We sell office supplies to companies and public archives that keep paper records on open shelves.
We need a lever arch file for punched A4 sheets, to be our standard item.

1. Volume: 2,000,000 files a year.
2. Paper: A4 to ISO 216 (210 x 297 mm), punched to ISO 838 (two 6 mm holes, 80 mm apart, centres 12 mm from the edge).
3. Capacity: one full ream, 500 sheets of 80 g/m2 at 0.10 mm each.
4. Shelves: 350 mm clear height and 320 mm depth. Each file may take at most 95 mm of shelf width, counting everything that stands out from its covers.
5. Empty mass: 600 g at most.
6. The arches open and shut with one hand, with 20 N at most. They stay open by themselves, with a gap of at least 12 mm. A 20 N pull on the lever beyond its open position must do no damage.
7. Shut arches stay shut when pages are tugged, and sheets turn across the joints without catching.
8. The stack can be held down at any height up to the full ream, against a 10 N push away from the back cover, and released by hand.
9. The shut cover stays shut when the empty file is held front down, and opens with a plain pull. Open, the file lies flat on a desk.
10. The spine takes a changeable label of at least 45 x 140 mm. One finger must be able to draw a full file from a tight row, through an opening of at least 22 mm.
11. Life: 10,000 openings in a dry office.
12. The maker is a stationery manufacturer with presses, cold heading, wire forming, injection moulding, printing, die cutting, laminating, plastic welding, plating, powder coating and assembly lines. Castings, turned parts, extrusions, coil springs and standard fasteners come from the usual suppliers.

**Design reasoning**

**What a ream on two holes asks for**

A ream is 500 x 0.10 = 50 mm thick and weighs 500 x 0.0624 m2 x 80 g = 2.5 kg, or 25 N. When the file stands on a shelf, the stack hangs sideways on two posts. Each takes 12.5 N down and, as the weight hangs 93 mm out, 25 x 93 / 80 = 29 N across: 32 N at about 25 mm above its root. In 4 mm wire that is 32 x 25 / 6.3 mm3 = 127 MPa, about half the yield of soft C10C, so 4 mm is enough, and it leaves 2 mm of play in a 6 mm hole.

The paper reaches 12 mm behind the posts, so the lever and its support must stand further back than that. The other load case is the hand: up to 20 N at the end of a long lever.

**Fitting 50 mm of paper into an 80 mm spine**

From the back liner upward come 3 mm of base plate and rib, 50 mm of paper, a 5 mm compressor bar, and then the bend where post meets hook. The arches end up 79 mm high. An 80 mm spine with two 2.48 mm covers leaves only 75 mm inside.

Arches kept inside would be 4 mm lower, and the level stack would drop to 46 mm, short of a ream. An 84 mm spine would just clear them and still fit the shelf limit, but the cover would then need a separate closure. I let the arch crowns pass through two slots in the front cover, where a nib in each slot's edging reaches 0.9 mm under the wire and holds the cover shut. Crowns and rivet heads bring the width to 1.2 + 80 + 1.5 = 82.7 mm.

The posts stand 70 mm from the spine's outer face, so the paper ends at 70 - 12 + 210 = 268 mm. A depth of 285 mm covers it, and a height of 318 mm leaves 21 mm over A4.

**A cover that folds twice at each corner**

The cover is one sheet of 2.2 mm greyboard. Each hinge has two scored creases with a 45 degree flat between them, so each crease folds only half the corner. Three separate boards would also work, but they have to be spaced while gluing; one blank keeps its own spacing.

The board is about 450 cm3, or 290 g at 0.65 g/cm3. Board of 3 mm would add about 105 g and bring the file close to 600 g.

Polypropylene film, 0.08 mm thick, covers the outside and turns in 14 mm. Grey paper lines the inside and covers the film's raw edge. The clear label pocket is polypropylene too, so it welds to the wrap. It is open at the top, and the 53 x 160 mm label stands 6 mm out of it for gripping.

**Shutting the arches past dead centre**

Both hooks and a crank between them are one 4 mm wire, turning under two curled tabs of the base. A roller on the lever, 12 mm from the pivot, presses the crank down. The free crank is bent high, so it is sprung when shut. I estimate 85 N at the roller and 22 N from the return spring. Each hook then presses on its post with (85 - 22) x 24.7 / (2 x 76) = 10 N.

If the lever stopped before dead centre, this force would throw it open and a latch would be needed. It stops 10 degrees past, against a rib of the base. A pull on the hooks only presses it harder there.

Each hook ends in a cone that enters a cup in its post by 1 mm. This lines up the two wires for the turning sheets.

**Lifting the crank in almost no height**

The spring must give about 540 N mm on the arch when shut. The axle wire clears the plate by only 0.1 mm, so coils round it would need windows, and would still have only 1.1 mm above the cover. Two springs of 1 mm wire would each see 270 x 10.2 = 2,750 MPa.

A flat leaf fits under the crank. It is 0.4 mm spring steel, tapering from 26 to 4 mm. At its heel the stress is 22 x 27.7 / 0.69 mm3 = 880 MPa, and somewhat more inside the bend, which hardened strip can carry.

**A lever that leaves room for the finger**

The finger ring is 25.2 mm inside and sits below the label. A lever running straight from its top loop to the paddle would cross behind the hole. This one drops to the base, runs under the finger's path and rises again to the paddle.

Raised, it stops when the staked end of the roller pin meets the end of a slot in the upright. A 20 N pull puts 20 x 98 / 12 = 163 N there. The posts lean 40 degrees at the top, and a sheet held over their tips still clears the raised lever's wire by 3.9 mm and its paddle by 2 mm.

**Clamping at any height**

A bar with constant friction would need its full holding force at every move. Here two 1.4 mm spring rods under the bar pinch the posts only when a sliding button's cam spreads them. Four contacts at an estimated 21 N, with friction of 0.15, hold 4 x 21 x 0.15 = 12.6 N.

**Processes for two million a year**

- Board, film, paper and label are cut on steel-rule dies. All cover holes are punched in one stroke after pasting.
- The base is 1 mm DC01 from a progressive die. Its upright is folded out of the plate, so the window it leaves limits its height. A separate bracket would add a piece and more rivets. The compressor bar is 0.5 mm DC01, made the same way. The leaf is blanked from hardened strip and bent on a multi-slide.
- Arch, lever and rods are bent wire. The lever is coined flat where it is pierced, and its holes stay away from the bends.
- Posts, roller pin and pivot rivet are cold headed in soft steel that can be staked.
- Finger ring and slot eyelets are drawn from DC01 and clinched.
- Roller and button are moulded in acetal, with draft.
- The metal parts are nickel plated. Leaf and rods must then be baked against hydrogen cracking.

The four 4 x 6 mm semi-tubular cover rivets are bought. They grip 3 to 4 mm, and the joint is 3.48 mm.

**Order of assembly**

1. Put the roller on its pin and stake the pin in the lever. Curl the bar's tabs round the rods and snap on the button.
2. Stake the posts in the base and lean their tips over. Push the leaf under its bridges and thread on the compressor.
3. Lay in the arch, curl the tabs over it, and rivet on the lever in its raised position.
4. Paste, crease and punch the cover. Weld the pocket, slide in the label, and clinch the ring and eyelets.
5. Rivet the mechanism to the back cover.

**Check against the brief**

1. Volume: not shown. The processes all suit it, but cycle times and the number of tools have to be worked out.
2. Paper: met, with posts at 80 mm and the gussets still 1 mm clear of the sheets when these are pushed back by the play in their holes.
3. Capacity: met, 50.2 mm level, with almost nothing to spare. Paper of 0.104 mm gives about 480 sheets before the bar tilts on the posts' bend.
4. Shelf: met, 318 mm high, about 286 mm deep over the ring, and 82.7 mm wide.
5. Mass: met, about 500 g: 290 g of board, 140 g of metal, the rest film, paper, plastics and glue.
6. Hand force: not fully met, and the rest is to be tested. Even 85 N acting at the full 12 mm throw needs only 85 x 12 / 98 = 10 N. The gap should be about 16 mm. With more than about 350 sheets turned onto the hooks, the spring opens them only part way and a finger must finish. This need stays unmet until a stronger leaf lifts the full ream. The 20 N pull puts 20 x 96 / 6.3 = 305 MPa in the lever's wire near its loop, where soft C10C would bend: the wire must be hard-drawn, and the pull is to be tested too. The raised lever is weaker sideways, where a 10 N push may leave a set; its 1.6 mm coined head and the upright's top must be stiffened.
7. Staying shut: to be tested. The lever can't be driven back past dead centre, but each hook presses on its post with only about 10 N, so a hard tug might spring the joint open. The tug it withstands must be worked out, and the crank sprung harder if that is too little. Smooth turning is to be tested too.
8. Clamping: to be tested, estimated at 12.6 N. It won't carry a full ream's 25 N with the file front down.
9. Cover: to be tested. The front weighs about 1.5 N, or 0.75 N at its fore edge, against an estimated hold of 2 N there. A loose ream would push it open. Whether full files must hold too is a question for the buyer; clamp and nibs would then need more grip. Lying flat: met, 90 degrees at each hinge.
10. Label and finger opening: met, 53 x 160 mm and 25.2 mm. Drawing a full file from a tight row is to be tested.
11. Life: to be tested. The leaf's heel is the part to watch. Notches in the base may also yield slightly at the first closing. The fatigue of both has to be calculated before release.
12. Shop: met. Every process is in house, and only the rivets are bought as finished parts.

design.py (build123d, millimetres) builds the pieces and their assembly, and ends with product, the parts list, where each made piece names the folder of its shop programs. Its other words: bodies: what moves as one, the first standing still; joins: how the copies of a body hold; joints: a tree, each at 0 in the pose drawn; after: joints that move first; holds_by: the pair that keeps a setting, or hand, or load; stops: copies that meet at the end of a range; loops: pins that close a linkage; followers: pushed along until they touch; springs: their two ends; order: each copy with the way it comes from, and how far; show: about six seconds of the product at work; set: formed after fitting; comes_out: pulls right out; flexes: a piece that bends as the hinge; bends: pressed aside as the other moves; limbs: a latch, tab or flap that bends as part of its piece; carries: the load of its use; yearly: how many are made in a year; spec: the ratings, loads, sizes and flows of such a product; turn: leaves its place by turning; aside: pushed off its place meanwhile.

FILE: design.py
"""Lever arch file for A4 sheets, 80 mm spine."""
from math import cos, degrees, radians, sin, sqrt, tan

from build123d import *


# Cover
WIDTH, DEPTH, HEIGHT = 80, 285, 318
FILM, BOARD, PAPER = 0.08, 2.2, 0.2  # PP wrap, greyboard and its lining
COVER = FILM + BOARD + PAPER
BEVEL, CREASE_R = 5, 4.5  # each hinge is two scored creases with a flat at 45 degrees between; the crushed scores keep their thickness
TURN_IN, BORDER = 14, 4  # film turned over the edges, and the part of it that the liner leaves bare
LABEL_W, LABEL_H, LABEL_TOP = 53, 160, 298
POCKET_T, SEAM, LABEL_PLAY = 0.15, 1.5, 0.3  # the pocket's film, its weld, and the room beside the label
LABEL_GRIP = 6  # the label stands out of the pocket's mouth

# Eyelets
EYELET_T, EYELET_FLANGE, EYELET_CROWN, EYELET_R = 0.4, 2.4, 0.9, 0.7
EYELET_RIM, EYELET_PLAY = 1.8, 0.2  # clinched rim, and room in the punched hole
RING_D, RING_Z = 30, 97
SLOT_L, SLOT_W, SLOT_Y = 44, 14, 40
NIB_R, NIB_CATCH = 1.5, 0.9  # the nib springs the arch aside and lies under its crown

# Mechanism, in its own frame: x toward the bottom edge, y from the axle to the posts, z off the back cover
PITCH, MARGIN, WIRE = 80, 12, 4  # ISO 838: 6 mm holes, 80 apart, 12 from the edge of the sheet
ARCH_H, HOOK_R, CROWN_L, FORE_R = 79, 19, 2, 31
SPAN, BEND_R, POST_R, TIP_LEAN, TIP_L = 50, 5, 10, 40, 3  # a sheet over the posts' tips clears the raised lever
POINT, CUP_D, TIP_PLAY = 1.4, 3.4, 0.1  # each hook's point enters a cup in its post
COLLAR_D, COLLAR_H, COLLAR_LAND = 6, 1.2, 0.3  # the post's shoulder tapers, so that the sheets' holes ride down on it
CRANK_X, CRANK_Z, KINK_L, KINK_RISE = 14, 5, 9, 3  # the crank's arms kink upward
HUMP_R, HUMP_SLOPE, CRANK_GAP, ARCH_SWING = 12, 20, 0.7, 17  # the roller climbs a hump in the crank, close beside the lever
KINK_FREE = 6  # degrees that the free kinks stand higher, which takes up all play and presses the shut hooks on the posts

PLATE, BASE_L, BASE_REAR, BASE_FRONT, BASE_R = 1, 100, 13, 59, 3
RIB_H, RIB_W, SIDE_RIB_Y, SIDE_RIB_L = 2, 8, 24, 32  # the posts stand on the front rib; the shut lever and the lowered bar lie on the side ribs
FOOT_RIB_Y, FOOT_RIB_L, FOOT_RIB_W = 36, 42, 3  # carries the upright's gussets
RIBS = [(0, SPAN, PITCH + RIB_W, RIB_W, 0), (0, FOOT_RIB_Y, FOOT_RIB_L, FOOT_RIB_W, 0),
        *[(side * PITCH / 2, SIDE_RIB_Y, SIDE_RIB_L, RIB_W, 90) for side in (-1, 1)]]  # x, y, length, width, angle
TAB_X, TAB_W, TAB_R = 31, 7, 2.1  # bearing tabs
EAR_Y, EAR_W = -1, 7  # ears beside the hooks' legs keep the arch in line with the posts
RELIEF, RELIEF_R = 1.2, 0.5  # the cut beside a bend, and its round corners
UPRIGHT_Y, UPRIGHT_W, UPRIGHT_R, UPRIGHT_TOP_W = 29, 32, 5, 6
GUSSET_Y, GUSSET_Z = SPAN - MARGIN - 2, 22  # the upright's sides are folded back and stand on a rib, clear of the sheets
BRIDGE_X, BRIDGE_Y, BRIDGE_L, BRIDGE_W, BRIDGE_H = 8.5, -9.6, 13, 2.5, 1.5  # two bridges hold the spring's tongues
RIVETS = [(side * 29, y) for y in (8, 36) for side in (-1, 1)]  # open to the anvil from above
RIVET_D, RIVET_HOLE, RIVET_HEAD, RIVET_K, RIVET_BORE, RIVET_SET = 4, 4.2, 7, 1.2, 2.8, 6

THROW, OVER_CENTRE, SWING = 12, 10, 62  # the shut roller lies past dead centre
FLAT_T, FLAT_W, FLAT_BLEND = 0.4 * WIRE, 1.96 * WIRE, 1.2 * WIRE  # the wire where it is coined
HEAD_END, HEAD_L, LEVER_R, LOOP_H, LEVER_DIP = 4, 23.5, 6, 27.5, 55  # above the pivot the lever loops over and falls to the base
KICK_X, KICK_ANGLE = 71, 50  # the shank rises behind the finger hole
PADDLE_Z, PADDLE_END, PADDLE_L = 20, 104, 12
ROLLER_D, ROLLER_RIM, ROLLER_L, GROOVE_R = 7, 8, 4.4, 2.1  # the groove fits the crank's wire
ROLLER_BORE, ROLLER_DRAFT = 4.2, 0.05  # the bore opens toward both ends
ROLLER_FLOAT = 3.5  # the roller slides along its pin with the swinging crank
PIN_D, PIN_TAIL, PIN_HEAD, PIVOT_HEAD, PIN_K, PIN_SET, PIN_SET_K = 4, 3, 6.5, 8, 1.2, 4.6, 1.1
STOP_W = PIN_SET + 0.4  # the roller pin's staked end runs in a slot of the upright, whose end stops the open lever
PLAY, HOLE_PLAY = 0.1, 0.1  # end play of what turns, and room in a staked hole

LEAF_T, LEAF_W, LEAF_TIP_W, NOTCH_W, LEAF_R = 0.4, 26, 4, 8, 2
LEAF_HEEL, LEAF_RISE, LEAF_SLOPE, LEAF_BOW, LEAF_OVER = -3, 20, 3, 30, 1.8  # the heel stands on solid plate, behind the window
LEAF_FREE = 21  # degrees that the free leaf stands higher: it lifts the shut crank with 22 N and the open one with 6
LIP_L, LIP_ANGLE = 1.4, 30  # catches behind the bridges

BAR_L, BAR_W, BAR_H, BAR_T, BAR_END_W, BAR_FLANGE = 112, 22, 5, 0.5, 10, 92  # compressor bar
OPENING_L, OPENING_W = 4.6, 7  # for the posts
CLIP_X, CLIP_W, CLIP_R, CLIP_CURL, CLIP_SLOPE, CLIP_RELIEF = 33, 5, 0.8, 240, 5, 0.6  # tabs curled round the rods
WAIST_FREE, BAY_FREE = 6, 3  # degrees that the free rods are bent further: they grip with 21 N, and spring clear off the cam
ROD_D, ROD_R, ROD_SLOPE, ROD_BITE, WAIST_X, BAY_X = 1.4, 4, 6.5, 0.12, 3, 13  # bays and ends lie under the web on either side of the tabs, so a rod can't roll
BUTTON_L, BUTTON_T, BUTTON_PAD, BUTTON_PLAY, BUTTON_TRAVEL = 18, 1.2, 1.4, 0.2, 13
CAM_L, CAM_W, CAM_H, BARB, BARB_L, BARB_Z = 9, 7, 3, 0.7, 4, 3.2
WINDOW_L, WINDOW_W, GRIP_PITCH, GRIP_L, GRIP_R, DRAFT = 14, 1.5, 3.5, 12, 0.6, 1

# Places that follow from the sizes
NIB_POINT = WIRE / 2 - NIB_CATCH - NIB_R * (sqrt(2) - 1)
AXLE_Y, AXLE_Z = SLOT_Y - HOOK_R - CROWN_L / 2, PLATE + TAB_R
RIB_TOP = PLATE + RIB_H
LEVER_Y = UPRIGHT_Y - (PLAY + FLAT_T) / 2
CRANK_Y = LEVER_Y - (FLAT_T + WIRE) / 2 - CRANK_GAP
HUMP = Vector(0, CRANK_Y, CRANK_Z + CRANK_X * tan(radians(HUMP_SLOPE)))
HUMP_CENTRE_Z = HUMP.Z - HUMP_R / cos(radians(HUMP_SLOPE))
ROLLER_X = -THROW * sin(radians(OVER_CENTRE))
ROLLER_Z = HUMP_CENTRE_Z + sqrt((HUMP_R + (WIRE + ROLLER_D) / 2)**2 - ROLLER_X**2)
PIVOT_Z = ROLLER_Z + THROW * cos(radians(OVER_CENTRE))
ROLLER_GAP = LEVER_Y - (FLAT_T + ROLLER_L) / 2 - CRANK_Y  # between the shut roller and the lever
OPEN_ANGLE = SWING - OVER_CENTRE
UPRIGHT_ROOT = UPRIGHT_Y + 2 * PLATE
TIP_WAY = Vector(0, -sin(radians(TIP_LEAN)), cos(radians(TIP_LEAN)))
FORE_TANGENT = FORE_R * tan(radians(45 - TIP_LEAN / 2))
FORE = Vector(0, HOOK_R + CROWN_L + FORE_TANGENT, ARCH_H - WIRE / 2)
HOOK_TIP = FORE - TIP_WAY * (FORE_TANGENT + TIP_L)
ROD_Z = -BAR_T - CLIP_R


def rod_y(x):
    return (WIRE + ROD_D) / 2 - ROD_BITE + (PITCH / 2 - x) * tan(radians(ROD_SLOPE))


def mirrored(points):
    return [Vector(-p.X, p.Y, p.Z) for p in points[::-1] if p.X] + points


# Centre lines of the wires: corner points, and the radius at each corner
KINK = Vector(CRANK_X, 0, AXLE_Z) + Vector(0, KINK_L, 0).rotate(Axis.X, KINK_RISE)
ARCH_PATH = mirrored([HUMP, Vector(CRANK_X, CRANK_Y, CRANK_Z), KINK, Vector(CRANK_X, 0, AXLE_Z),
                      *[Vector(PITCH / 2, y, z) for y, z in ((0, AXLE_Z), (0, FORE.Z), (FORE.Y, FORE.Z), (HOOK_TIP.Y, HOOK_TIP.Z))]])
ARCH_RADII = [FORE_R, HOOK_R, *[BEND_R] * 4, HUMP_R, *[BEND_R] * 4, HOOK_R, FORE_R]
POST_PATH = [Vector(0, SPAN, RIB_H), FORE + TIP_WAY * ((SPAN - FORE.Y) / TIP_WAY.Y), HOOK_TIP + TIP_WAY * (POINT - (WIRE - CUP_D) / 2 - TIP_PLAY)]
HEAD_WAY = Vector(ROLLER_X, 0, ROLLER_Z - PIVOT_Z) / THROW
PIVOT = Vector(0, LEVER_Y, PIVOT_Z)
LOOP, KICK = PIVOT - HEAD_WAY * LOOP_H, Vector(KICK_X, LEVER_Y, RIB_TOP + WIRE / 2)
LEVER_PATH = [PIVOT + HEAD_WAY * (THROW + HEAD_END), LOOP, LOOP + Vector(1 / tan(radians(LEVER_DIP)), 0, -1) * (LOOP.Z - KICK.Z),
              KICK, KICK + Vector(1 / tan(radians(KICK_ANGLE)), 0, 1) * (PADDLE_Z - KICK.Z), Vector(PADDLE_END, LEVER_Y, PADDLE_Z)]
POST_STRAIGHT = POST_PATH[1].Z - POST_R * tan(radians(TIP_LEAN / 2))
BAR_TRAVEL = POST_STRAIGHT + sqrt((POST_R - WIRE / 2) * (OPENING_L - WIRE)) - RIB_TOP - BAR_H  # to where it has to tilt round the posts' bend
ROD_END = BAR_L / 2 - BAR_T - 3 * PLAY
ROD_PATH = mirrored([Vector(WAIST_X, (CAM_W + ROD_D) / 2, ROD_Z), Vector(BAY_X, rod_y(BAY_X), ROD_Z), Vector(ROD_END, rod_y(ROD_END), ROD_Z)])

# The leaf's middle line (y, z): lip, tongue, heel, bow, and the tip, whose edges bear under the hump
LEAF_WAY = Vector(1, 0).rotate(Axis.Z, LEAF_SLOPE)
LEAF_SEAT = Vector(CRANK_Y, HUMP_CENTRE_Z + sqrt((HUMP_R - WIRE / 2)**2 - (LEAF_TIP_W / 2)**2) - LEAF_T / 2)
HEEL = Vector(LEAF_HEEL, PLATE + LEAF_T / 2)
LIP_ROOT = Vector(BRIDGE_Y - BRIDGE_W / 2 - 1.5 * LEAF_T, HEEL.Y)
LEAF_PATH = [LIP_ROOT + Vector(-LIP_L, 0).rotate(Axis.Z, -LIP_ANGLE), LIP_ROOT, HEEL,
             Axis(HEEL, Vector(1, 0).rotate(Axis.Z, LEAF_RISE)).intersect(Axis(LEAF_SEAT, LEAF_WAY)), LEAF_SEAT + LEAF_WAY * LEAF_OVER]
LEAF_RADII = [LEAF_R, LEAF_R, LEAF_BOW]
LEAF_NOTCH = BRIDGE_Y + BRIDGE_W / 2 + 2 * PLAY

# Outer faces of the three panels, z inward
BACK = Plane((-WIDTH / 2, 0, HEIGHT / 2), x_dir=(0, 1, 0), z_dir=(1, 0, 0))
SPINE = Plane((0, 0, HEIGHT / 2), x_dir=(-1, 0, 0), z_dir=(0, 1, 0))
FRONT = Plane((WIDTH / 2, 0, HEIGHT / 2), x_dir=(0, 1, 0), z_dir=(-1, 0, 0))
MECHANISM = Location((COVER - WIDTH / 2, AXLE_Y, HEIGHT / 2), (0, 90, 0))
BAR = MECHANISM * Pos(0, SPAN, RIB_TOP + BAR_H)
LOW = (Align.CENTER, Align.CENTER, Align.MIN)


# ---- Shapes that several pieces share

def strip(points, radius, thickness):
    """Section of bent sheet, from the corners of its middle line."""
    with BuildLine(mode=Mode.PRIVATE) as middle:
        FilletPolyline(points, radius=radius)
    left, right = (middle.wire().offset_2d(thickness / 2, side=side, closed=False) for side in (Side.LEFT, Side.RIGHT))
    joints = [Edge.make_line(left @ end, min(right @ 0, right @ 1, key=lambda p: (p - left @ end).length)) for end in (0, 1)]
    return Face(Wire([*left.edges(), *right.edges(), *joints]))


def wire(points, radius, diameter):
    with BuildPart(mode=Mode.PRIVATE) as bent:
        with BuildLine():
            path = FilletPolyline(points, radius=radius)
        with BuildSketch(Plane(points[0], z_dir=points[1] - points[0])):
            Circle(diameter / 2)
        sweep(path=path)
    return bent.part


def bead(length, width, height):
    """A mound with a round-ended flat top and walls at 45 degrees, on z = 0."""
    with BuildPart(mode=Mode.PRIVATE) as mound:
        with BuildSketch():
            oval(length + 2 * height, width + 2 * height)
        extrude(amount=height, taper=45)
    return mound.part


def oval(length, width):
    return SlotOverall(length, width) if length > width else Circle(width / 2)


def curl(radius, thickness, angle, width):
    """A tab that leaves the face z = 0 toward -y and curls up round the line y = 0, z = radius."""
    with BuildPart(mode=Mode.PRIVATE) as tab:
        with BuildSketch(Plane.XZ), Locations((0, -thickness / 2)):
            Rectangle(width, thickness)
        revolve(axis=Axis((0, 0, radius), (-1, 0, 0)), revolution_arc=angle)
    return tab.part


# ---- Cover

def hole_for(size):
    return size - 2 * (EYELET_FLANGE - EYELET_T - EYELET_PLAY)


BACK_HOLES = [Pos(AXLE_Y + y, x) * Circle(RIVET_HOLE / 2) for x, y in RIVETS]
SPINE_HOLES = [Pos(0, RING_Z - HEIGHT / 2) * Circle(hole_for(RING_D) / 2)]
FRONT_HOLES = [Pos(SLOT_Y, side * PITCH / 2) * SlotOverall(hole_for(SLOT_L), hole_for(SLOT_W)) for side in (-1, 1)]


def punches():
    """The holes are punched at one stroke through the pasted cover; each layer's die lists them."""
    with BuildPart(mode=Mode.PRIVATE) as tools:
        for face, holes in ((BACK, BACK_HOLES), (SPINE, SPINE_HOLES), (FRONT, FRONT_HOLES)):
            with BuildSketch(face):
                add(holes)
            extrude(amount=COVER)
    return tools.part


def fold(depth, end):
    """Corners of the shut cover in plan, at a depth under its outer face, from the back's fore edge to the front's."""
    x, inset = WIDTH / 2 - depth, BEVEL + depth * tan(radians(22.5))
    return [(-x, end), (-x, inset), (inset - WIDTH / 2, depth), (WIDTH / 2 - inset, depth), (x, inset), (x, end)]


def layer(depth, thickness, edge):
    """A sheet round back, spine and front, at a depth under the outer face, and short of the cover's edges by edge."""
    middle = depth + thickness / 2
    with BuildPart(mode=Mode.PRIVATE) as sheet:
        with BuildSketch(Plane.XY.offset(edge)):
            add(strip(fold(middle, DEPTH - edge), CREASE_R - middle, thickness))
        extrude(amount=HEIGHT - 2 * edge, dir=(0, 0, 1))
    return sheet.part


def make_board():
    with BuildPart() as piece:
        add(layer(FILM, BOARD, FILM))
        add(punches(), mode=Mode.SUBTRACT)
    return piece.part


def make_wrap():
    """One film round the board: outer skin, edges and turn-ins."""
    with BuildPart() as piece:
        add(layer(0, BOARD + 2 * FILM, 0))
        add([layer(FILM, BOARD, FILM), layer(BOARD, 2 * PAPER, TURN_IN), punches()], mode=Mode.SUBTRACT)
    return piece.part


def make_liner():
    """One sheet through both hinges; it lies on the board and steps up over the turn-ins."""
    with BuildPart() as piece:
        add([layer(FILM + BOARD, PAPER, TURN_IN), layer(2 * FILM + BOARD, PAPER, BORDER)])
        add([layer(COVER, PAPER, TURN_IN + PAPER), punches()], mode=Mode.SUBTRACT)
    return piece.part


def make_label():
    with BuildPart() as piece:
        Box(LABEL_W, LABEL_H, PAPER, align=(Align.CENTER, Align.MAX, Align.MIN))
    return piece.part


def make_pocket():
    """Its film lies tight on the label."""
    top = (Align.CENTER, Align.MAX, Align.MIN)
    width, height = LABEL_W + 2 * LABEL_PLAY, LABEL_H - LABEL_GRIP
    with BuildPart() as piece:
        Box(width + 2 * SEAM, height + SEAM, POCKET_T, align=top)
        Box(width + 2 * POCKET_T, height + POCKET_T, PAPER + POCKET_T, align=top)
        Box(width, height, PAPER, align=top, mode=Mode.SUBTRACT)
    return piece.part


def eyelet_flange(width):
    """Middle line (radius, z) of an eyelet's flange, from beyond its trimmed edge up to the top of its wall."""
    crown = Vector(width / 2 - EYELET_FLANGE + EYELET_T / 2, EYELET_CROWN)
    edge = Vector(width / 2, EYELET_T / 2)
    return [edge + (edge - crown) / 2, crown]


def eyelet_section(width, depth=COVER + EYELET_T / 2, rim=EYELET_RIM):
    foot, crown = eyelet_flange(width)
    with BuildSketch(mode=Mode.PRIVATE) as section:
        add(strip([foot, crown, (crown.X, -depth), (crown.X + rim, -depth)], EYELET_R, EYELET_T))
        Rectangle(width, 4 * depth, mode=Mode.INTERSECT)
    return section.sketch


def round_oval(section, straight):
    """A section (radius, z) led round a circle, or round an oval with straights along x."""
    with BuildPart(mode=Mode.PRIVATE) as ring:
        with BuildSketch(Plane.YZ.offset(straight / 2)):
            add(section)
        revolve(axis=Axis((straight / 2, 0, 0), (0, 0, -1)), revolution_arc=180 if straight else 360)
        if straight:
            with BuildSketch(Plane.YZ):
                add(section)
            extrude(amount=straight / 2, dir=(1, 0, 0), both=True)
            add(ring.part.rotate(Axis.Z, 180))
    return ring.part


def nib(root):
    with BuildSketch(mode=Mode.PRIVATE) as tongue:
        Polygon((0, NIB_POINT), (root - NIB_POINT, root), (NIB_POINT - root, root), align=None)
        fillet(tongue.vertices().sort_by(Axis.Y)[0], NIB_R)
    return tongue.sketch


def make_finger_ring():
    with BuildPart() as piece:
        add(round_oval(eyelet_section(RING_D), 0))
    return piece.part


def make_slot_eyelet():
    with BuildPart() as piece:
        add(round_oval(eyelet_section(SLOT_W), SLOT_L - SLOT_W))
        with BuildSketch(Plane.XY.offset(-COVER)):
            add(nib(SLOT_W / 2 - EYELET_FLANGE + EYELET_T + EYELET_R))
        extrude(amount=-EYELET_T)
    return piece.part


def make_rivet():
    """Semi-tubular rivet 4 x 6, with its end rolled over."""
    grip, roll = COVER + PLATE, (RIVET_SET - RIVET_BORE) / 4
    with BuildPart() as piece:
        with BuildSketch(Plane.XZ):
            with BuildLine():
                Polyline((0, RIVET_K), (0, -grip + roll), (RIVET_BORE / 2, -grip + roll), (RIVET_BORE / 2, -grip))
                ThreePointArc((RIVET_BORE / 2, -grip), (RIVET_BORE / 2 + roll, -grip - roll), (RIVET_SET / 2, -grip))
                Polyline((RIVET_SET / 2, -grip), (RIVET_D / 2, -grip), (RIVET_D / 2, 0), (RIVET_HEAD / 2, 0), (RIVET_HEAD / 2, RIVET_K / 4))
                TangentArc((0, RIVET_K), (RIVET_HEAD / 2, RIVET_K / 4), tangent=(1, 0))
            make_face()
        revolve(axis=Axis.Z)
    return piece.part


# ---- Mechanism

SQUARE_BEND = radians(90) * 1.38 * PLATE  # flat length of a square bend with a radius of one thickness
GUSSET_L = GUSSET_Y - UPRIGHT_ROOT
EAR_ROOT = (PITCH + WIRE) / 2 + PLAY - PLATE
EAR_H = BASE_L / 2 - EAR_ROOT - SQUARE_BEND
TAB_SIDE, EAR_REAR, EAR_FRONT = TAB_W / 2 + RELIEF, EAR_Y - EAR_W / 2, EAR_Y + EAR_W / 2
PLATE_SIDE = [(TAB_X - TAB_SIDE, -BASE_REAR, BASE_R), (TAB_X - TAB_SIDE, 0, RELIEF_R), (TAB_X + TAB_SIDE, 0, RELIEF_R),
              (TAB_X + TAB_SIDE, EAR_REAR, RELIEF), (EAR_ROOT, EAR_REAR, 0), (EAR_ROOT, EAR_FRONT + RELIEF, RELIEF_R),
              (BASE_L / 2, EAR_FRONT + RELIEF, BASE_R), (BASE_L / 2, BASE_FRONT, BASE_R)]  # corners (x, y, radius) past a tab and an ear
TAB_CURL = degrees(BASE_REAR / (TAB_R + PLATE / 2))


def flat_y(z):
    """Where the upright's height z lay in the plate."""
    return UPRIGHT_ROOT - SQUARE_BEND - (z - 2 * PLATE)


def both_sides(half):
    return half + [(-x, *rest) for x, *rest in half[::-1]]


def upright_outline(gusset=()):
    """Corners (x, z) of one side of the upright, with those of its unfolded gusset if given."""
    return [(UPRIGHT_W / 2, 2 * PLATE), *gusset, (UPRIGHT_W / 2, GUSSET_Z), (UPRIGHT_TOP_W / 2, PIVOT_Z + UPRIGHT_R)]


def flap():
    """That side as it lay in the plate."""
    side, bent = UPRIGHT_W / 2, UPRIGHT_W / 2 + SQUARE_BEND
    gusset = [(side, RIB_TOP), (bent + GUSSET_L, RIB_TOP), (bent + GUSSET_L, RIB_TOP + PLATE), (bent + PLATE, GUSSET_Z)]
    return [(side, UPRIGHT_ROOT), *[(x, flat_y(z)) for x, z in upright_outline(gusset)[1:]]]


def window():
    """Corners (x, y, radius) of what that side and the cut round it take out of the plate."""
    root, _, foot, _, shoulder, _, top = flap()
    front = UPRIGHT_ROOT + RELIEF_R
    return [(*root, 0), (root[0], front, RELIEF_R * 0.8), (foot[0] + 2 * RELIEF, front, BASE_R),
            (shoulder[0] + RELIEF, shoulder[1] - 2 * RELIEF, BASE_R), (top[0] + RELIEF_R, top[1] - RELIEF, BASE_R)]


def stop_slot():
    """Middle arc of the slot about the pivot: start, middle and end. It runs on past the shut lever."""
    end = OPEN_ANGLE - degrees((STOP_W - PIN_SET) / 2 / THROW)
    return [Vector(0, PIVOT_Z) + Vector(0, -THROW).rotate(Axis.Z, angle) for angle in (-OVER_CENTRE - 2, 0, end)]

def flange(width, thickness, leg, tip=None):
    """A square bend that leaves the face z = 0 toward -y, and a leg beyond it that may taper to tip at its +x end."""
    with BuildPart(mode=Mode.PRIVATE) as bent:
        add(curl(thickness, thickness, 90, width))
        with BuildSketch(Plane.XZ.offset(thickness)), Locations((-width / 2, thickness)):
            Polygon((0, 0), (width, 0), *([(width, tip), (thickness, leg)] if tip else [(width, leg)]), (0, leg), align=None)
        extrude(amount=thickness)
    return bent.part


def make_base(tab_curl=TAB_CURL):
    with BuildPart() as piece:
        with BuildSketch():
            for corners, mode in ((both_sides(PLATE_SIDE), Mode.ADD), (both_sides(window()), Mode.SUBTRACT)):
                with BuildLine():
                    FilletPolyline([corner[:2] for corner in corners], radius=[corner[2] for corner in corners], close=True)
                make_face(mode=mode)
            with Locations(*RIVETS):
                Circle(RIVET_HOLE / 2, mode=Mode.SUBTRACT)
            with Locations((-BRIDGE_X, BRIDGE_Y), (BRIDGE_X, BRIDGE_Y)):
                Rectangle(BRIDGE_L, BRIDGE_W, mode=Mode.SUBTRACT)
        extrude(amount=PLATE)
        # ribs, with the holes for the posts
        for z, mode in ((PLATE, Mode.ADD), (0, Mode.SUBTRACT)):
            add([Location((x, y, z), angle) * bead(length, width, RIB_H) for x, y, length, width, angle in RIBS], mode=mode)
        with Locations((-PITCH / 2, SPAN), (PITCH / 2, SPAN)):
            Cylinder((WIRE + HOLE_PLAY) / 2, RIB_TOP, align=LOW, mode=Mode.SUBTRACT)
        # bridges over the spring's tongues
        with BuildSketch(Plane.XZ.offset(-BRIDGE_Y)), Locations((-BRIDGE_X, 0), (BRIDGE_X, 0)):
            under = [(BRIDGE_L / 2, 0), (BRIDGE_L / 2 - BRIDGE_H, BRIDGE_H), (BRIDGE_H - BRIDGE_L / 2, BRIDGE_H), (-BRIDGE_L / 2, 0)]
            Polygon(*under[::-1], *[(x, z + PLATE) for x, z in under], align=None)
        extrude(amount=BRIDGE_W / 2, both=True)
        # bearing tabs and ears
        with Locations((-TAB_X, 0, PLATE), (TAB_X, 0, PLATE)):
            add(curl(TAB_R, PLATE, tab_curl, TAB_W))
        with Locations(*[Location((side * EAR_ROOT, EAR_Y, PLATE), side * 90) for side in (-1, 1)]):
            add(flange(EAR_W, PLATE, EAR_H))
        # upright, with the pivot's hole, the stop's slot and the gussets
        add(Pos(0, UPRIGHT_ROOT, PLATE) * curl(PLATE, PLATE, 90, UPRIGHT_W))
        with BuildSketch(Plane.XZ.offset(-UPRIGHT_Y)):
            Polygon(*both_sides(upright_outline()), align=None)
            SlotArc(Edge.make_three_point_arc(*stop_slot()), STOP_W, mode=Mode.SUBTRACT)
            with Locations((0, PIVOT_Z)):
                Circle((PIN_TAIL + HOLE_PLAY) / 2, mode=Mode.SUBTRACT)
        extrude(amount=-PLATE)
        side = Plane((-UPRIGHT_W / 2, UPRIGHT_Y + PLATE, (RIB_TOP + GUSSET_Z) / 2), x_dir=(0, 0, 1), z_dir=(0, 1, 0))
        gusset = side.location * flange(GUSSET_Z - RIB_TOP, PLATE, GUSSET_L, PLATE)
        add([gusset, gusset.mirror(Plane.YZ)])
    return piece.part


def make_post():
    """Headed straight, with its shoulder and cup; staked in the base, and then leaned over in line with its hook."""
    with BuildPart() as piece:
        add(wire(POST_PATH, POST_R, WIRE))
        with Locations(Plane(POST_PATH[-1], z_dir=-TIP_WAY)):
            Cone(CUP_D / 2, CUP_D / 2 - POINT, POINT, align=LOW, mode=Mode.SUBTRACT)
        with Locations((0, SPAN, RIB_TOP)):
            Cylinder(COLLAR_D / 2, COLLAR_LAND, align=LOW)
            with Locations((0, 0, COLLAR_LAND)):
                Cone(COLLAR_D / 2, WIRE / 2, COLLAR_H - COLLAR_LAND, align=LOW)
        with Locations((0, SPAN, RIB_H - COLLAR_H)):  # staked head
            Cylinder(COLLAR_D / 2, COLLAR_H, align=LOW)
    return piece.part


def make_arch():
    with BuildPart() as piece:
        add(wire(ARCH_PATH, ARCH_RADII, WIRE))
        chamfer([piece.faces().sort_by_distance(tip)[0].edge() for tip in (ARCH_PATH[0], ARCH_PATH[-1])], POINT)
    return piece.part


def make_lever():
    head = Plane(LEVER_PATH[0], x_dir=HEAD_WAY.rotate(Axis.Y, 90), z_dir=-HEAD_WAY)
    paddle = Plane(LEVER_PATH[-1], x_dir=(0, 1, 0), z_dir=(-1, 0, 0))
    with BuildPart() as piece:
        for end, length in ((head, HEAD_L), (paddle, PADDLE_L)):  # coined ends
            with BuildSketch(end):
                RectangleRounded(FLAT_W, FLAT_T, FLAT_T / 4)
            extrude(amount=length)
            with BuildSketch(end.offset(length)):
                RectangleRounded(FLAT_W, FLAT_T, FLAT_T / 4)
            with BuildSketch(end.offset(length + FLAT_BLEND)):
                Circle(WIRE / 2)
            loft()
        add(wire([head.offset(HEAD_L + FLAT_BLEND).origin, *LEVER_PATH[1:-1], paddle.offset(PADDLE_L + FLAT_BLEND).origin], LEVER_R, WIRE))
        for place, diameter in ((PIVOT, PIN_D), (PIVOT + HEAD_WAY * THROW, PIN_TAIL)):
            with Locations(Plane(place, z_dir=(0, 1, 0))):
                Cylinder((diameter + HOLE_PLAY) / 2, FLAT_T, mode=Mode.SUBTRACT)
    return piece.part


def shoulder_rivet(head, shoulder, grip):
    """The shoulder bears on z = 0; the tail is staked behind a sheet of thickness grip."""
    with BuildPart() as piece:
        with BuildSketch(Plane.XZ) as half:
            Polygon((0, -grip - PIN_SET_K), (PIN_SET / 2, -grip - PIN_SET_K), (PIN_SET / 2, -grip), (PIN_TAIL / 2, -grip), (PIN_TAIL / 2, 0),
                    (PIN_D / 2, 0), (PIN_D / 2, shoulder), (head / 2, shoulder), (head / 2, shoulder + PIN_K), (0, shoulder + PIN_K), align=None)
            fillet([half.vertices().group_by(Axis.Y)[end].sort_by(Axis.X)[-1] for end in (0, -1)], PIN_K / 3)
        revolve(axis=Axis.Z)
    return piece.part


def make_pivot_rivet():
    return shoulder_rivet(PIVOT_HEAD, FLAT_T + PLAY, PLATE)


def make_roller_pin():
    return shoulder_rivet(PIN_HEAD, ROLLER_L + ROLLER_FLOAT, FLAT_T)


def make_roller():
    end, mouth = ROLLER_L / 2, ROLLER_BORE / 2 + ROLLER_DRAFT
    with BuildPart() as piece:
        with BuildSketch(Plane.XZ):
            Polygon((ROLLER_BORE / 2, 0), (mouth, -end), (ROLLER_RIM / 2, -end), (ROLLER_RIM / 2, end), (mouth, end), align=None)
            with Locations((ROLLER_D / 2 + GROOVE_R, 0)):
                Circle(GROOVE_R, mode=Mode.SUBTRACT)
        revolve(axis=Axis.Z)
    return piece.part


def leaf_outline(lip, notch, heel, tip):
    return both_sides([(NOTCH_W / 2, notch), (NOTCH_W / 2, lip), (LEAF_W / 2, lip), (LEAF_W / 2, heel), (LEAF_TIP_W / 2, tip)])


def make_leaf_spring():
    with BuildPart() as piece:
        with BuildSketch(Plane.YZ):
            add(strip(LEAF_PATH, LEAF_RADII, LEAF_T))
        extrude(amount=LEAF_W / 2, both=True)
        with BuildSketch():
            Polygon(*leaf_outline(-BASE_REAR, LEAF_NOTCH, LEAF_HEEL, LEAF_PATH[-1].X + LEAF_T), align=None)
        extrude(amount=HUMP.Z, mode=Mode.INTERSECT)
    return piece.part


# ---- Compressor bar, drawn clamped; its top face is z = 0

CLIP_FLAT = radians(CLIP_CURL) * (CLIP_R + BAR_T / 2)
CLIPS = [Rot(0, 0, turn) * Location((side * CLIP_X, -rod_y(CLIP_X)), side * CLIP_SLOPE) for side in (-1, 1) for turn in (0, 180)]
SADDLE_W, BUTTON_TOP, BUTTON_FOOT = BAR_W + 2 * BUTTON_PLAY, PLAY + BUTTON_PAD, 2 * PLAY - BAR_H
TRACK_L, TRACK_H = BARB_L + BUTTON_TRAVEL + 2 * RELIEF, BAR_H - BARB_Z + PLAY


def make_compressor_bar(clip_curl=CLIP_CURL):
    side, end = BAR_W / 2 - 2 * BAR_T, BAR_L / 2 - 2 * BAR_T  # where the flanges' bends begin
    with BuildPart() as piece:
        with BuildSketch():
            half = [(BAR_FLANGE / 2 + RELIEF, -side), (end - RELIEF, -BAR_END_W / 2), (end, -BAR_END_W / 2)]
            half += [(x, -y) for x, y in half[::-1]]
            Polygon(*half, *[(-x, -y) for x, y in half], align=None)
            with Locations((0, (OPENING_W - OPENING_L) / 2)), GridLocations(PITCH, 0, 2, 1):
                RectangleRounded(OPENING_L, OPENING_W, BAR_T, mode=Mode.SUBTRACT)
            with Locations((BUTTON_TRAVEL / 2, 0)):  # its ends stop the button
                SlotOverall(CAM_L + BUTTON_TRAVEL + BUTTON_PLAY, CAM_W + BUTTON_PLAY, mode=Mode.SUBTRACT)
            with Locations(*CLIPS):
                Rectangle(CLIP_W + 2 * CLIP_RELIEF, CLIP_FLAT + CLIP_RELIEF, align=(Align.CENTER, Align.MAX), mode=Mode.SUBTRACT)
        extrude(amount=-BAR_T)
        for turn, reach, length in ((0, side, BAR_FLANGE), (180, side, BAR_FLANGE), (90, end, BAR_END_W), (270, end, BAR_END_W)):
            with Locations(Rot(0, 0, turn) * Location((0, -reach, -BAR_T), (0, 180, 0))):
                add(flange(length, BAR_T, BAR_H - 2 * BAR_T))
        with Locations((BUTTON_TRAVEL / 2, 0, -BAR_H)):  # track for the button's barbs
            Box(TRACK_L, BAR_W, TRACK_H, align=LOW, mode=Mode.SUBTRACT)
        with Locations(*[clip * Location((0, 0, -BAR_T), (0, 180, 0)) for clip in CLIPS]):
            add(curl(CLIP_R, BAR_T, clip_curl, CLIP_W))
    return piece.part


def make_rod():
    with BuildPart() as piece:
        add(wire(ROD_PATH, ROD_R, ROD_D))
    return piece.part


def button_windows():
    """The openings that let the skirts spring, and through which the mould forms the barbs."""
    with BuildPart(mode=Mode.PRIVATE) as windows:
        with BuildSketch(Plane.XY.offset(-BARB_Z)), GridLocations(0, SADDLE_W + 2 * PLAY - WINDOW_W, 1, 2):
            Rectangle(WINDOW_L, WINDOW_W)
        extrude(amount=BARB_Z + BUTTON_TOP, taper=-DRAFT)
    return windows.part


def button_hollow():
    """The room for the bar under the saddle."""
    with BuildPart(mode=Mode.PRIVATE) as hollow:
        with BuildSketch(Plane.XY.offset(PLAY)):
            Rectangle(BUTTON_L + 2 * BUTTON_T, SADDLE_W)
        extrude(amount=BUTTON_FOOT - PLAY, taper=-DRAFT)
    return hollow.part


def make_button():
    with BuildPart() as piece:
        with BuildSketch(Plane.XY.offset(BUTTON_FOOT)):
            RectangleRounded(BUTTON_L, SADDLE_W + 2 * BUTTON_T, BUTTON_T / 2)
        extrude(amount=BUTTON_TOP - BUTTON_FOOT, taper=DRAFT)
        add(button_hollow(), mode=Mode.SUBTRACT)
        with BuildSketch(Plane.YZ):  # barbs under the bar's flanges, with a lead-in
            tip, root = SADDLE_W / 2 - BARB, SADDLE_W / 2 + 2 * PLAY
            Polygon((root, BUTTON_FOOT), (root, -BARB_Z), (tip, -BARB_Z), (tip, -BARB_Z - BARB / 2), align=None)
            mirror(about=Plane.YZ)
        extrude(amount=BARB_L / 2, both=True)
        add(button_windows(), mode=Mode.SUBTRACT)
        with BuildSketch(Plane.XY.offset(PLAY)):  # cam that spreads the rods
            SlotOverall(CAM_L, CAM_W)
            SlotOverall(CAM_L - CAM_W * 2 / 3, CAM_W / 3, mode=Mode.SUBTRACT)
        extrude(amount=-CAM_H)
        with Locations((0, 0, BUTTON_TOP)), GridLocations(GRIP_PITCH, 0, 4, 1):
            Cylinder(GRIP_R, GRIP_L, rotation=(90, 0, 0))
    return piece.part


def at(x, y, z):
    """A point of the mechanism, in the file."""
    return list((MECHANISM * Pos(x, y, z)).position)


if __name__ == "__main__":
    post, rod, rivet, eyelet = make_post(), make_rod(), make_rivet(), make_slot_eyelet()
    pin = MECHANISM * Location((ROLLER_X, LEVER_Y - FLAT_T / 2, ROLLER_Z), (90, 0, 0))
    assembly = Compound(children=[
        Location() * make_board(),  # Board-1
        Location() * make_wrap(),  # Wrap-1
        Location() * make_liner(),  # Liner-1
        Location((0, 0, LABEL_TOP - LABEL_GRIP), (90, 0, 0)) * make_pocket(),  # Pocket-1
        Location((0, 0, LABEL_TOP), (90, 0, 0)) * make_label(),  # Label-1
        Location((0, 0, RING_Z), (90, 0, 0)) * make_finger_ring(),  # Finger ring-1
        *[FRONT.location * Location((SLOT_Y, side * PITCH / 2, 0), (180, 0, 90 - side * 90)) * eyelet for side in (-1, 1)],  # Slot eyelet
        *[MECHANISM * Location((x, y, -COVER), (180, 0, 0)) * rivet for x, y in RIVETS],  # Rivet
        MECHANISM * make_base(),  # Base-1
        *[MECHANISM * Pos(side * PITCH / 2, 0, 0) * post for side in (-1, 1)],  # Post
        MECHANISM * make_arch(),  # Arch-1
        MECHANISM * make_leaf_spring(),  # Leaf spring-1
        MECHANISM * make_lever(),  # Lever-1
        MECHANISM * Location((0, UPRIGHT_Y, PIVOT_Z), (90, 0, 0)) * make_pivot_rivet(),  # Pivot rivet-1
        pin * make_roller_pin(),  # Roller pin-1
        pin * Pos(0, 0, ROLLER_GAP + ROLLER_L / 2) * make_roller(),  # Roller-1
        BAR * make_compressor_bar(),  # Compressor bar-1
        *[BAR * Rot(0, 0, turn) * rod for turn in (0, 180)],  # Rod
        BAR * make_button(),  # Button-1
    ])


def made(folder, material, finish, **more):
    return {"folder": folder, "material": material, "finish": finish, **more}


YELLOW, GREY, NICKEL = "#e3bd25 plastic", "#9a9692 card", "nickel"
HINGE_X, HINGE_Y = (WIDTH - FILM) / 2, BEVEL + CREASE_R * tan(radians(22.5)) + PLAY
OPEN = {"front": 90, "spine": 90}
EYELETS = ["Slot eyelet-1", "Slot eyelet-2"]


def cover_leaf(name, copy, side, **more):
    """What one layer has of the back (side -1) or the front (side 1)."""
    return {"name": name, "of": copy, "box": [[min(0, side * WIDTH), HINGE_Y, -1], [max(0, side * WIDTH), DEPTH + 1, HEIGHT + 1]],
            "at": [side * HINGE_X, HINGE_Y, HEIGHT / 2], "axis": [0, 0, -side], "range": [0, 90], **more}


product = {
    "name": "Lever arch file, A4, 80 mm spine",
    "yearly": 2000000,
    "pieces": {
        "Board": made("board", "card", GREY),
        "Wrap": made("wrap", "PP", YELLOW, flexible=True, set=True),
        "Liner": made("liner", "card", GREY),
        "Pocket": made("pocket", "PP", "clear", flexible=True, set=True),
        "Label": made("label", "card", "#d4d5da card"),
        "Finger ring": made("finger_ring", "steel DC01", NICKEL, set=True),
        "Slot eyelet": made("slot_eyelet", "steel DC01", NICKEL, set=True),
        "Rivet": {"bought": "semi-tubular rivet 4 x 6, oval head, nickel-plated steel, grips 3 to 4", "material": "steel", "finish": NICKEL, "grams": 0.66, "set": True},
        "Base": made("base", "steel DC01", NICKEL, set=True),
        "Post": made("post", "cold-heading steel C10C", NICKEL, set=True),
        "Arch": made("arch", "cold-heading steel C10C", NICKEL),
        "Leaf spring": made("leaf_spring", "spring steel", NICKEL, flexible=True),
        "Lever": made("lever", "cold-heading steel C10C", NICKEL),
        "Pivot rivet": made("pivot_rivet", "cold-heading steel C10C", NICKEL, set=True),
        "Roller pin": made("roller_pin", "cold-heading steel C10C", NICKEL, set=True),
        "Roller": made("roller", "acetal (POM)", "white plastic"),
        "Compressor bar": made("compressor_bar", "steel DC01", NICKEL, set=True),
        "Rod": made("rod", "spring steel", NICKEL, flexible=True),
        "Button": made("button", "acetal (POM)", "black plastic"),
    },
    "bodies": {
        "back": ["Base-1"],
        "spine": ["Board-1", "Wrap-1", "Liner-1", "Pocket-1", "Finger ring-1"],
        "label": ["Label-1"],
        "arch": ["Arch-1"],
        "lever": ["Lever-1", "Roller pin-1"],
        "roller": ["Roller-1"],
        "bar": ["Compressor bar-1", "Rod-1", "Rod-2"],
        "button": ["Button-1"],
    },
    "joins": [
        ["Board-1", "Wrap-1", "glue"],  # corona-treated film
        ["Liner-1", "Board-1", "glue"],
        ["Pocket-1", "Wrap-1", "weld"],  # hot-tool weld
        *[[copy, "Board-1", "stake"] for copy in ["Finger ring-1", *EYELETS]],  # clinched round film, board and liner together
        *[[f"Rivet-{n}", "Base-1", "stake"] for n in (1, 2, 3, 4)],  # rolled over the base, with the back cover under their heads
        *[[f"Post-{n}", "Base-1", "stake"] for n in (1, 2)],
        ["Leaf spring-1", "Base-1", "snap"], ["Pivot rivet-1", "Base-1", "stake"], ["Roller pin-1", "Lever-1", "stake"],
        ["Button-1", "Compressor bar-1", "snap"],  # captive, and free to slide
    ],
    "limbs": [
        cover_leaf("back board", "Board-1", -1), cover_leaf("back film", "Wrap-1", -1), cover_leaf("back liner", "Liner-1", -1),
        cover_leaf("front film", "Wrap-1", 1), cover_leaf("front liner", "Liner-1", 1),
        cover_leaf("front", "Board-1", 1, after={"spine": 0}, holds_by=["Slot eyelet-1", "Arch-1"], **{"with": EYELETS}),
    ],

    "joints": [
        {"name": "spine", "type": "hinge", "on": "back", "moves": "spine", "at": [-HINGE_X, HINGE_Y, HEIGHT / 2], "axis": [0, 0, -1],
         "range": [0, 90], "after": {"front": 90}, "flexes": "back board", "holds_by": "hand"},
        {"name": "label", "type": "slide", "on": "spine", "moves": "label", "at": [0, 0, LABEL_TOP], "axis": [0, 0, 1],
         "range": [0, LABEL_H], "comes_out": True},
        # No latch frees the lever: the shut cover only stands in its way
        {"name": "lever", "type": "hinge", "on": "back", "moves": "lever", "at": at(*PIVOT), "axis": [0, -1, 0], "range": [0, SWING],
         "after": OPEN, "holds_by": ["Leaf spring-1", "Arch-1"]},  # the leaf loads the roller past centre when shut, and against the slot's end when open
        {"name": "roller", "type": "turn-slide", "on": "lever", "moves": "roller", "at": at(ROLLER_X, CRANK_Y, ROLLER_Z), "axis": [0, -1, 0],
         "range": {"slide": [-ROLLER_GAP, ROLLER_FLOAT - ROLLER_GAP]}, "after": {**OPEN, "lever": SWING}},
        # The hooks seat on the posts before dead centre; arch and base then spring to let the roller pass
        {"name": "arch", "type": "hinge", "on": "back", "moves": "arch", "at": at(0, 0, AXLE_Z), "axis": [0, 0, -1], "range": [-0.1, ARCH_SWING]},
        # Beyond this slide the bar tilts round the posts' bend and lifts off their points once the hooks are open
        {"name": "bar", "type": "slide", "on": "back", "moves": "bar", "at": list(BAR.position), "axis": [1, 0, 0], "range": [0, BAR_TRAVEL],
         "after": {**OPEN, "button": BUTTON_TRAVEL}, "holds_by": ["Rod-1", "Post-1"]},
        {"name": "button", "type": "slide", "on": "bar", "moves": "button", "at": list(BAR.position), "axis": [0, 0, -1],
         "range": [0, BUTTON_TRAVEL], "holds_by": ["Rod-1", "Button-1"]},
    ],
    "stops": [
        {"joint": "lever", "at": 0, "between": ["Lever-1", "Base-1"]},
        {"joint": "lever", "at": SWING, "between": ["Roller pin-1", "Base-1"]},
        {"joint": "roller.slide", "at": -ROLLER_GAP, "between": ["Roller-1", "Lever-1"]},
        {"joint": "roller.slide", "at": ROLLER_FLOAT - ROLLER_GAP, "between": ["Roller-1", "Roller pin-1"]},
        {"joint": "bar", "at": 0, "between": ["Compressor bar-1", "Base-1"]},
        {"joint": "bar", "at": BAR_TRAVEL, "between": ["Compressor bar-1", "Post-1"]},  # only while it is kept level
        {"joint": "button", "at": 0, "between": ["Button-1", "Compressor bar-1"]},
        {"joint": "button", "at": BUTTON_TRAVEL, "between": ["Button-1", "Compressor bar-1"]},
    ],
    "loops": [  # the rivets and the eyelets pass through all three layers
        *[{"between": [leaf, "back"], "at": at(*RIVETS[0], -COVER / 2), "axis": [1, 0, 0]} for leaf in ("back board", "back film", "back liner")],
        *[{"between": [leaf, "front"], "at": [(WIDTH - COVER) / 2, SLOT_Y + (SLOT_L - SLOT_W) / 2, (HEIGHT + PITCH) / 2], "axis": [0, 0, 1]}
          for leaf in ("front film", "front liner")],
    ],
    "followers": [{"joint": "arch", "between": ["Arch-1", "Roller-1"], "toward": 1}],
    "springs": [{"copy": "Leaf spring-1", "from": ["back", at(0, LIP_ROOT.X, LIP_ROOT.Y)], "to": ["arch", at(0, LEAF_SEAT.X, LEAF_SEAT.Y)]}],
    "bends": [[f"Rod-{n}", other] for n in (1, 2) for other in ("Button-1", "Post-1", "Post-2")],
    "carries": [{"on": ["Post-1", "Post-2"], "newtons": 25}],  # 500 sheets
    "spec": {"size": [WIDTH, DEPTH, HEIGHT], "grams": 500,
             "work": [{"drive": "lever", "by": "finger", "out": "arch", "travel": 15}]},
    "order": [
        {"group": "lever", "steps": [
            {"put": ["Lever-1"]},
            {"put": ["Roller-1"], "from": [0, -1, 0], "travel": 15},
            {"put": ["Roller pin-1"], "from": [0, -1, 0], "travel": 20}]},
        {"group": "compressor", "steps": [
            {"put": ["Compressor bar-1"]},
            {"put": ["Rod-1"], "from": [-1, 0, 0], "travel": 10},
            {"put": ["Rod-2"], "from": [-1, 0, 0], "travel": 10},
            {"put": ["Button-1"], "from": [1, 0, 0], "travel": 10}]},
        {"group": "mechanism", "steps": [
            {"put": ["Base-1"]},
            {"put": ["Post-1", "Post-2"], "from": [1, 0, 0], "travel": 10},
            {"put": ["Leaf spring-1"], "path": [[0, 8, 0], [30, 0, 0]]},
            {"put": ["@compressor"], "path": [[49, 0, 0], [4, -1.2, 0], [3, -1.8, 0], [12, -10, 0]]},
            {"put": ["Arch-1"], "from": [1, 0, 0], "travel": 80},
            {"put": ["@lever"], "turn": {"at": at(*PIVOT), "axis": [0, -1, 0], "angle": OPEN_ANGLE}, "path": [[0, -3, 0], [0, 0, -70]]},
            {"put": ["Pivot rivet-1"], "from": [0, -1, 0], "travel": 45}]},
        {"put": ["Board-1"]},
        {"put": ["Wrap-1"], "from": [0, -1, 0], "travel": DEPTH + 20},  # board, film and liner are pasted flat, then creased and folded together
        {"put": ["Liner-1"], "from": [0, 1, 0], "travel": DEPTH + 20},
        {"put": ["Pocket-1"], "from": [0, -1, 0], "travel": 10},
        {"put": ["Label-1"], "from": [0, 0, 1], "travel": LABEL_H + 30},
        {"put": ["Finger ring-1"], "from": [0, -1, 0], "travel": 10},
        {"put": ["Slot eyelet-1", "Slot eyelet-2"], "from": [1, 0, 0], "travel": 10},
        {"put": ["@mechanism"], "path": [[2, 0, 0], [0, DEPTH, 0]], "aside": {copy: [10, 0, 0] for copy in [*EYELETS, "front"]}},  # with the front cover open
        {"put": [f"Rivet-{n}" for n in (1, 2, 3, 4)], "from": [-1, 0, 0], "travel": 10},
    ],
    "show": [
        {"move": {"front": 70, "spine": 0}, "seconds": 1},
        {"move": {"spine": 80}, "seconds": 1},
        {"move": {"button": BUTTON_TRAVEL}, "seconds": 0.4},
        {"move": {"lever": SWING / 2, "bar": 20}, "seconds": 0.6, "steady": True},
        {"move": {"lever": SWING, "roller.slide": 2.1, "bar": 40}, "seconds": 0.6, "steady": True},
        {"move": {"lever": SWING / 2, "roller.slide": 0, "bar": 20}, "seconds": 0.6, "steady": True},
        {"move": {"lever": 0, "bar": 0}, "seconds": 0.6, "steady": True},
        {"move": {"button": 0}, "seconds": 0.4},
        {"move": {"spine": 0}, "seconds": 0.7},
        {"move": {"front": 0, "spine": 0}, "seconds": 0.7},
    ],
}
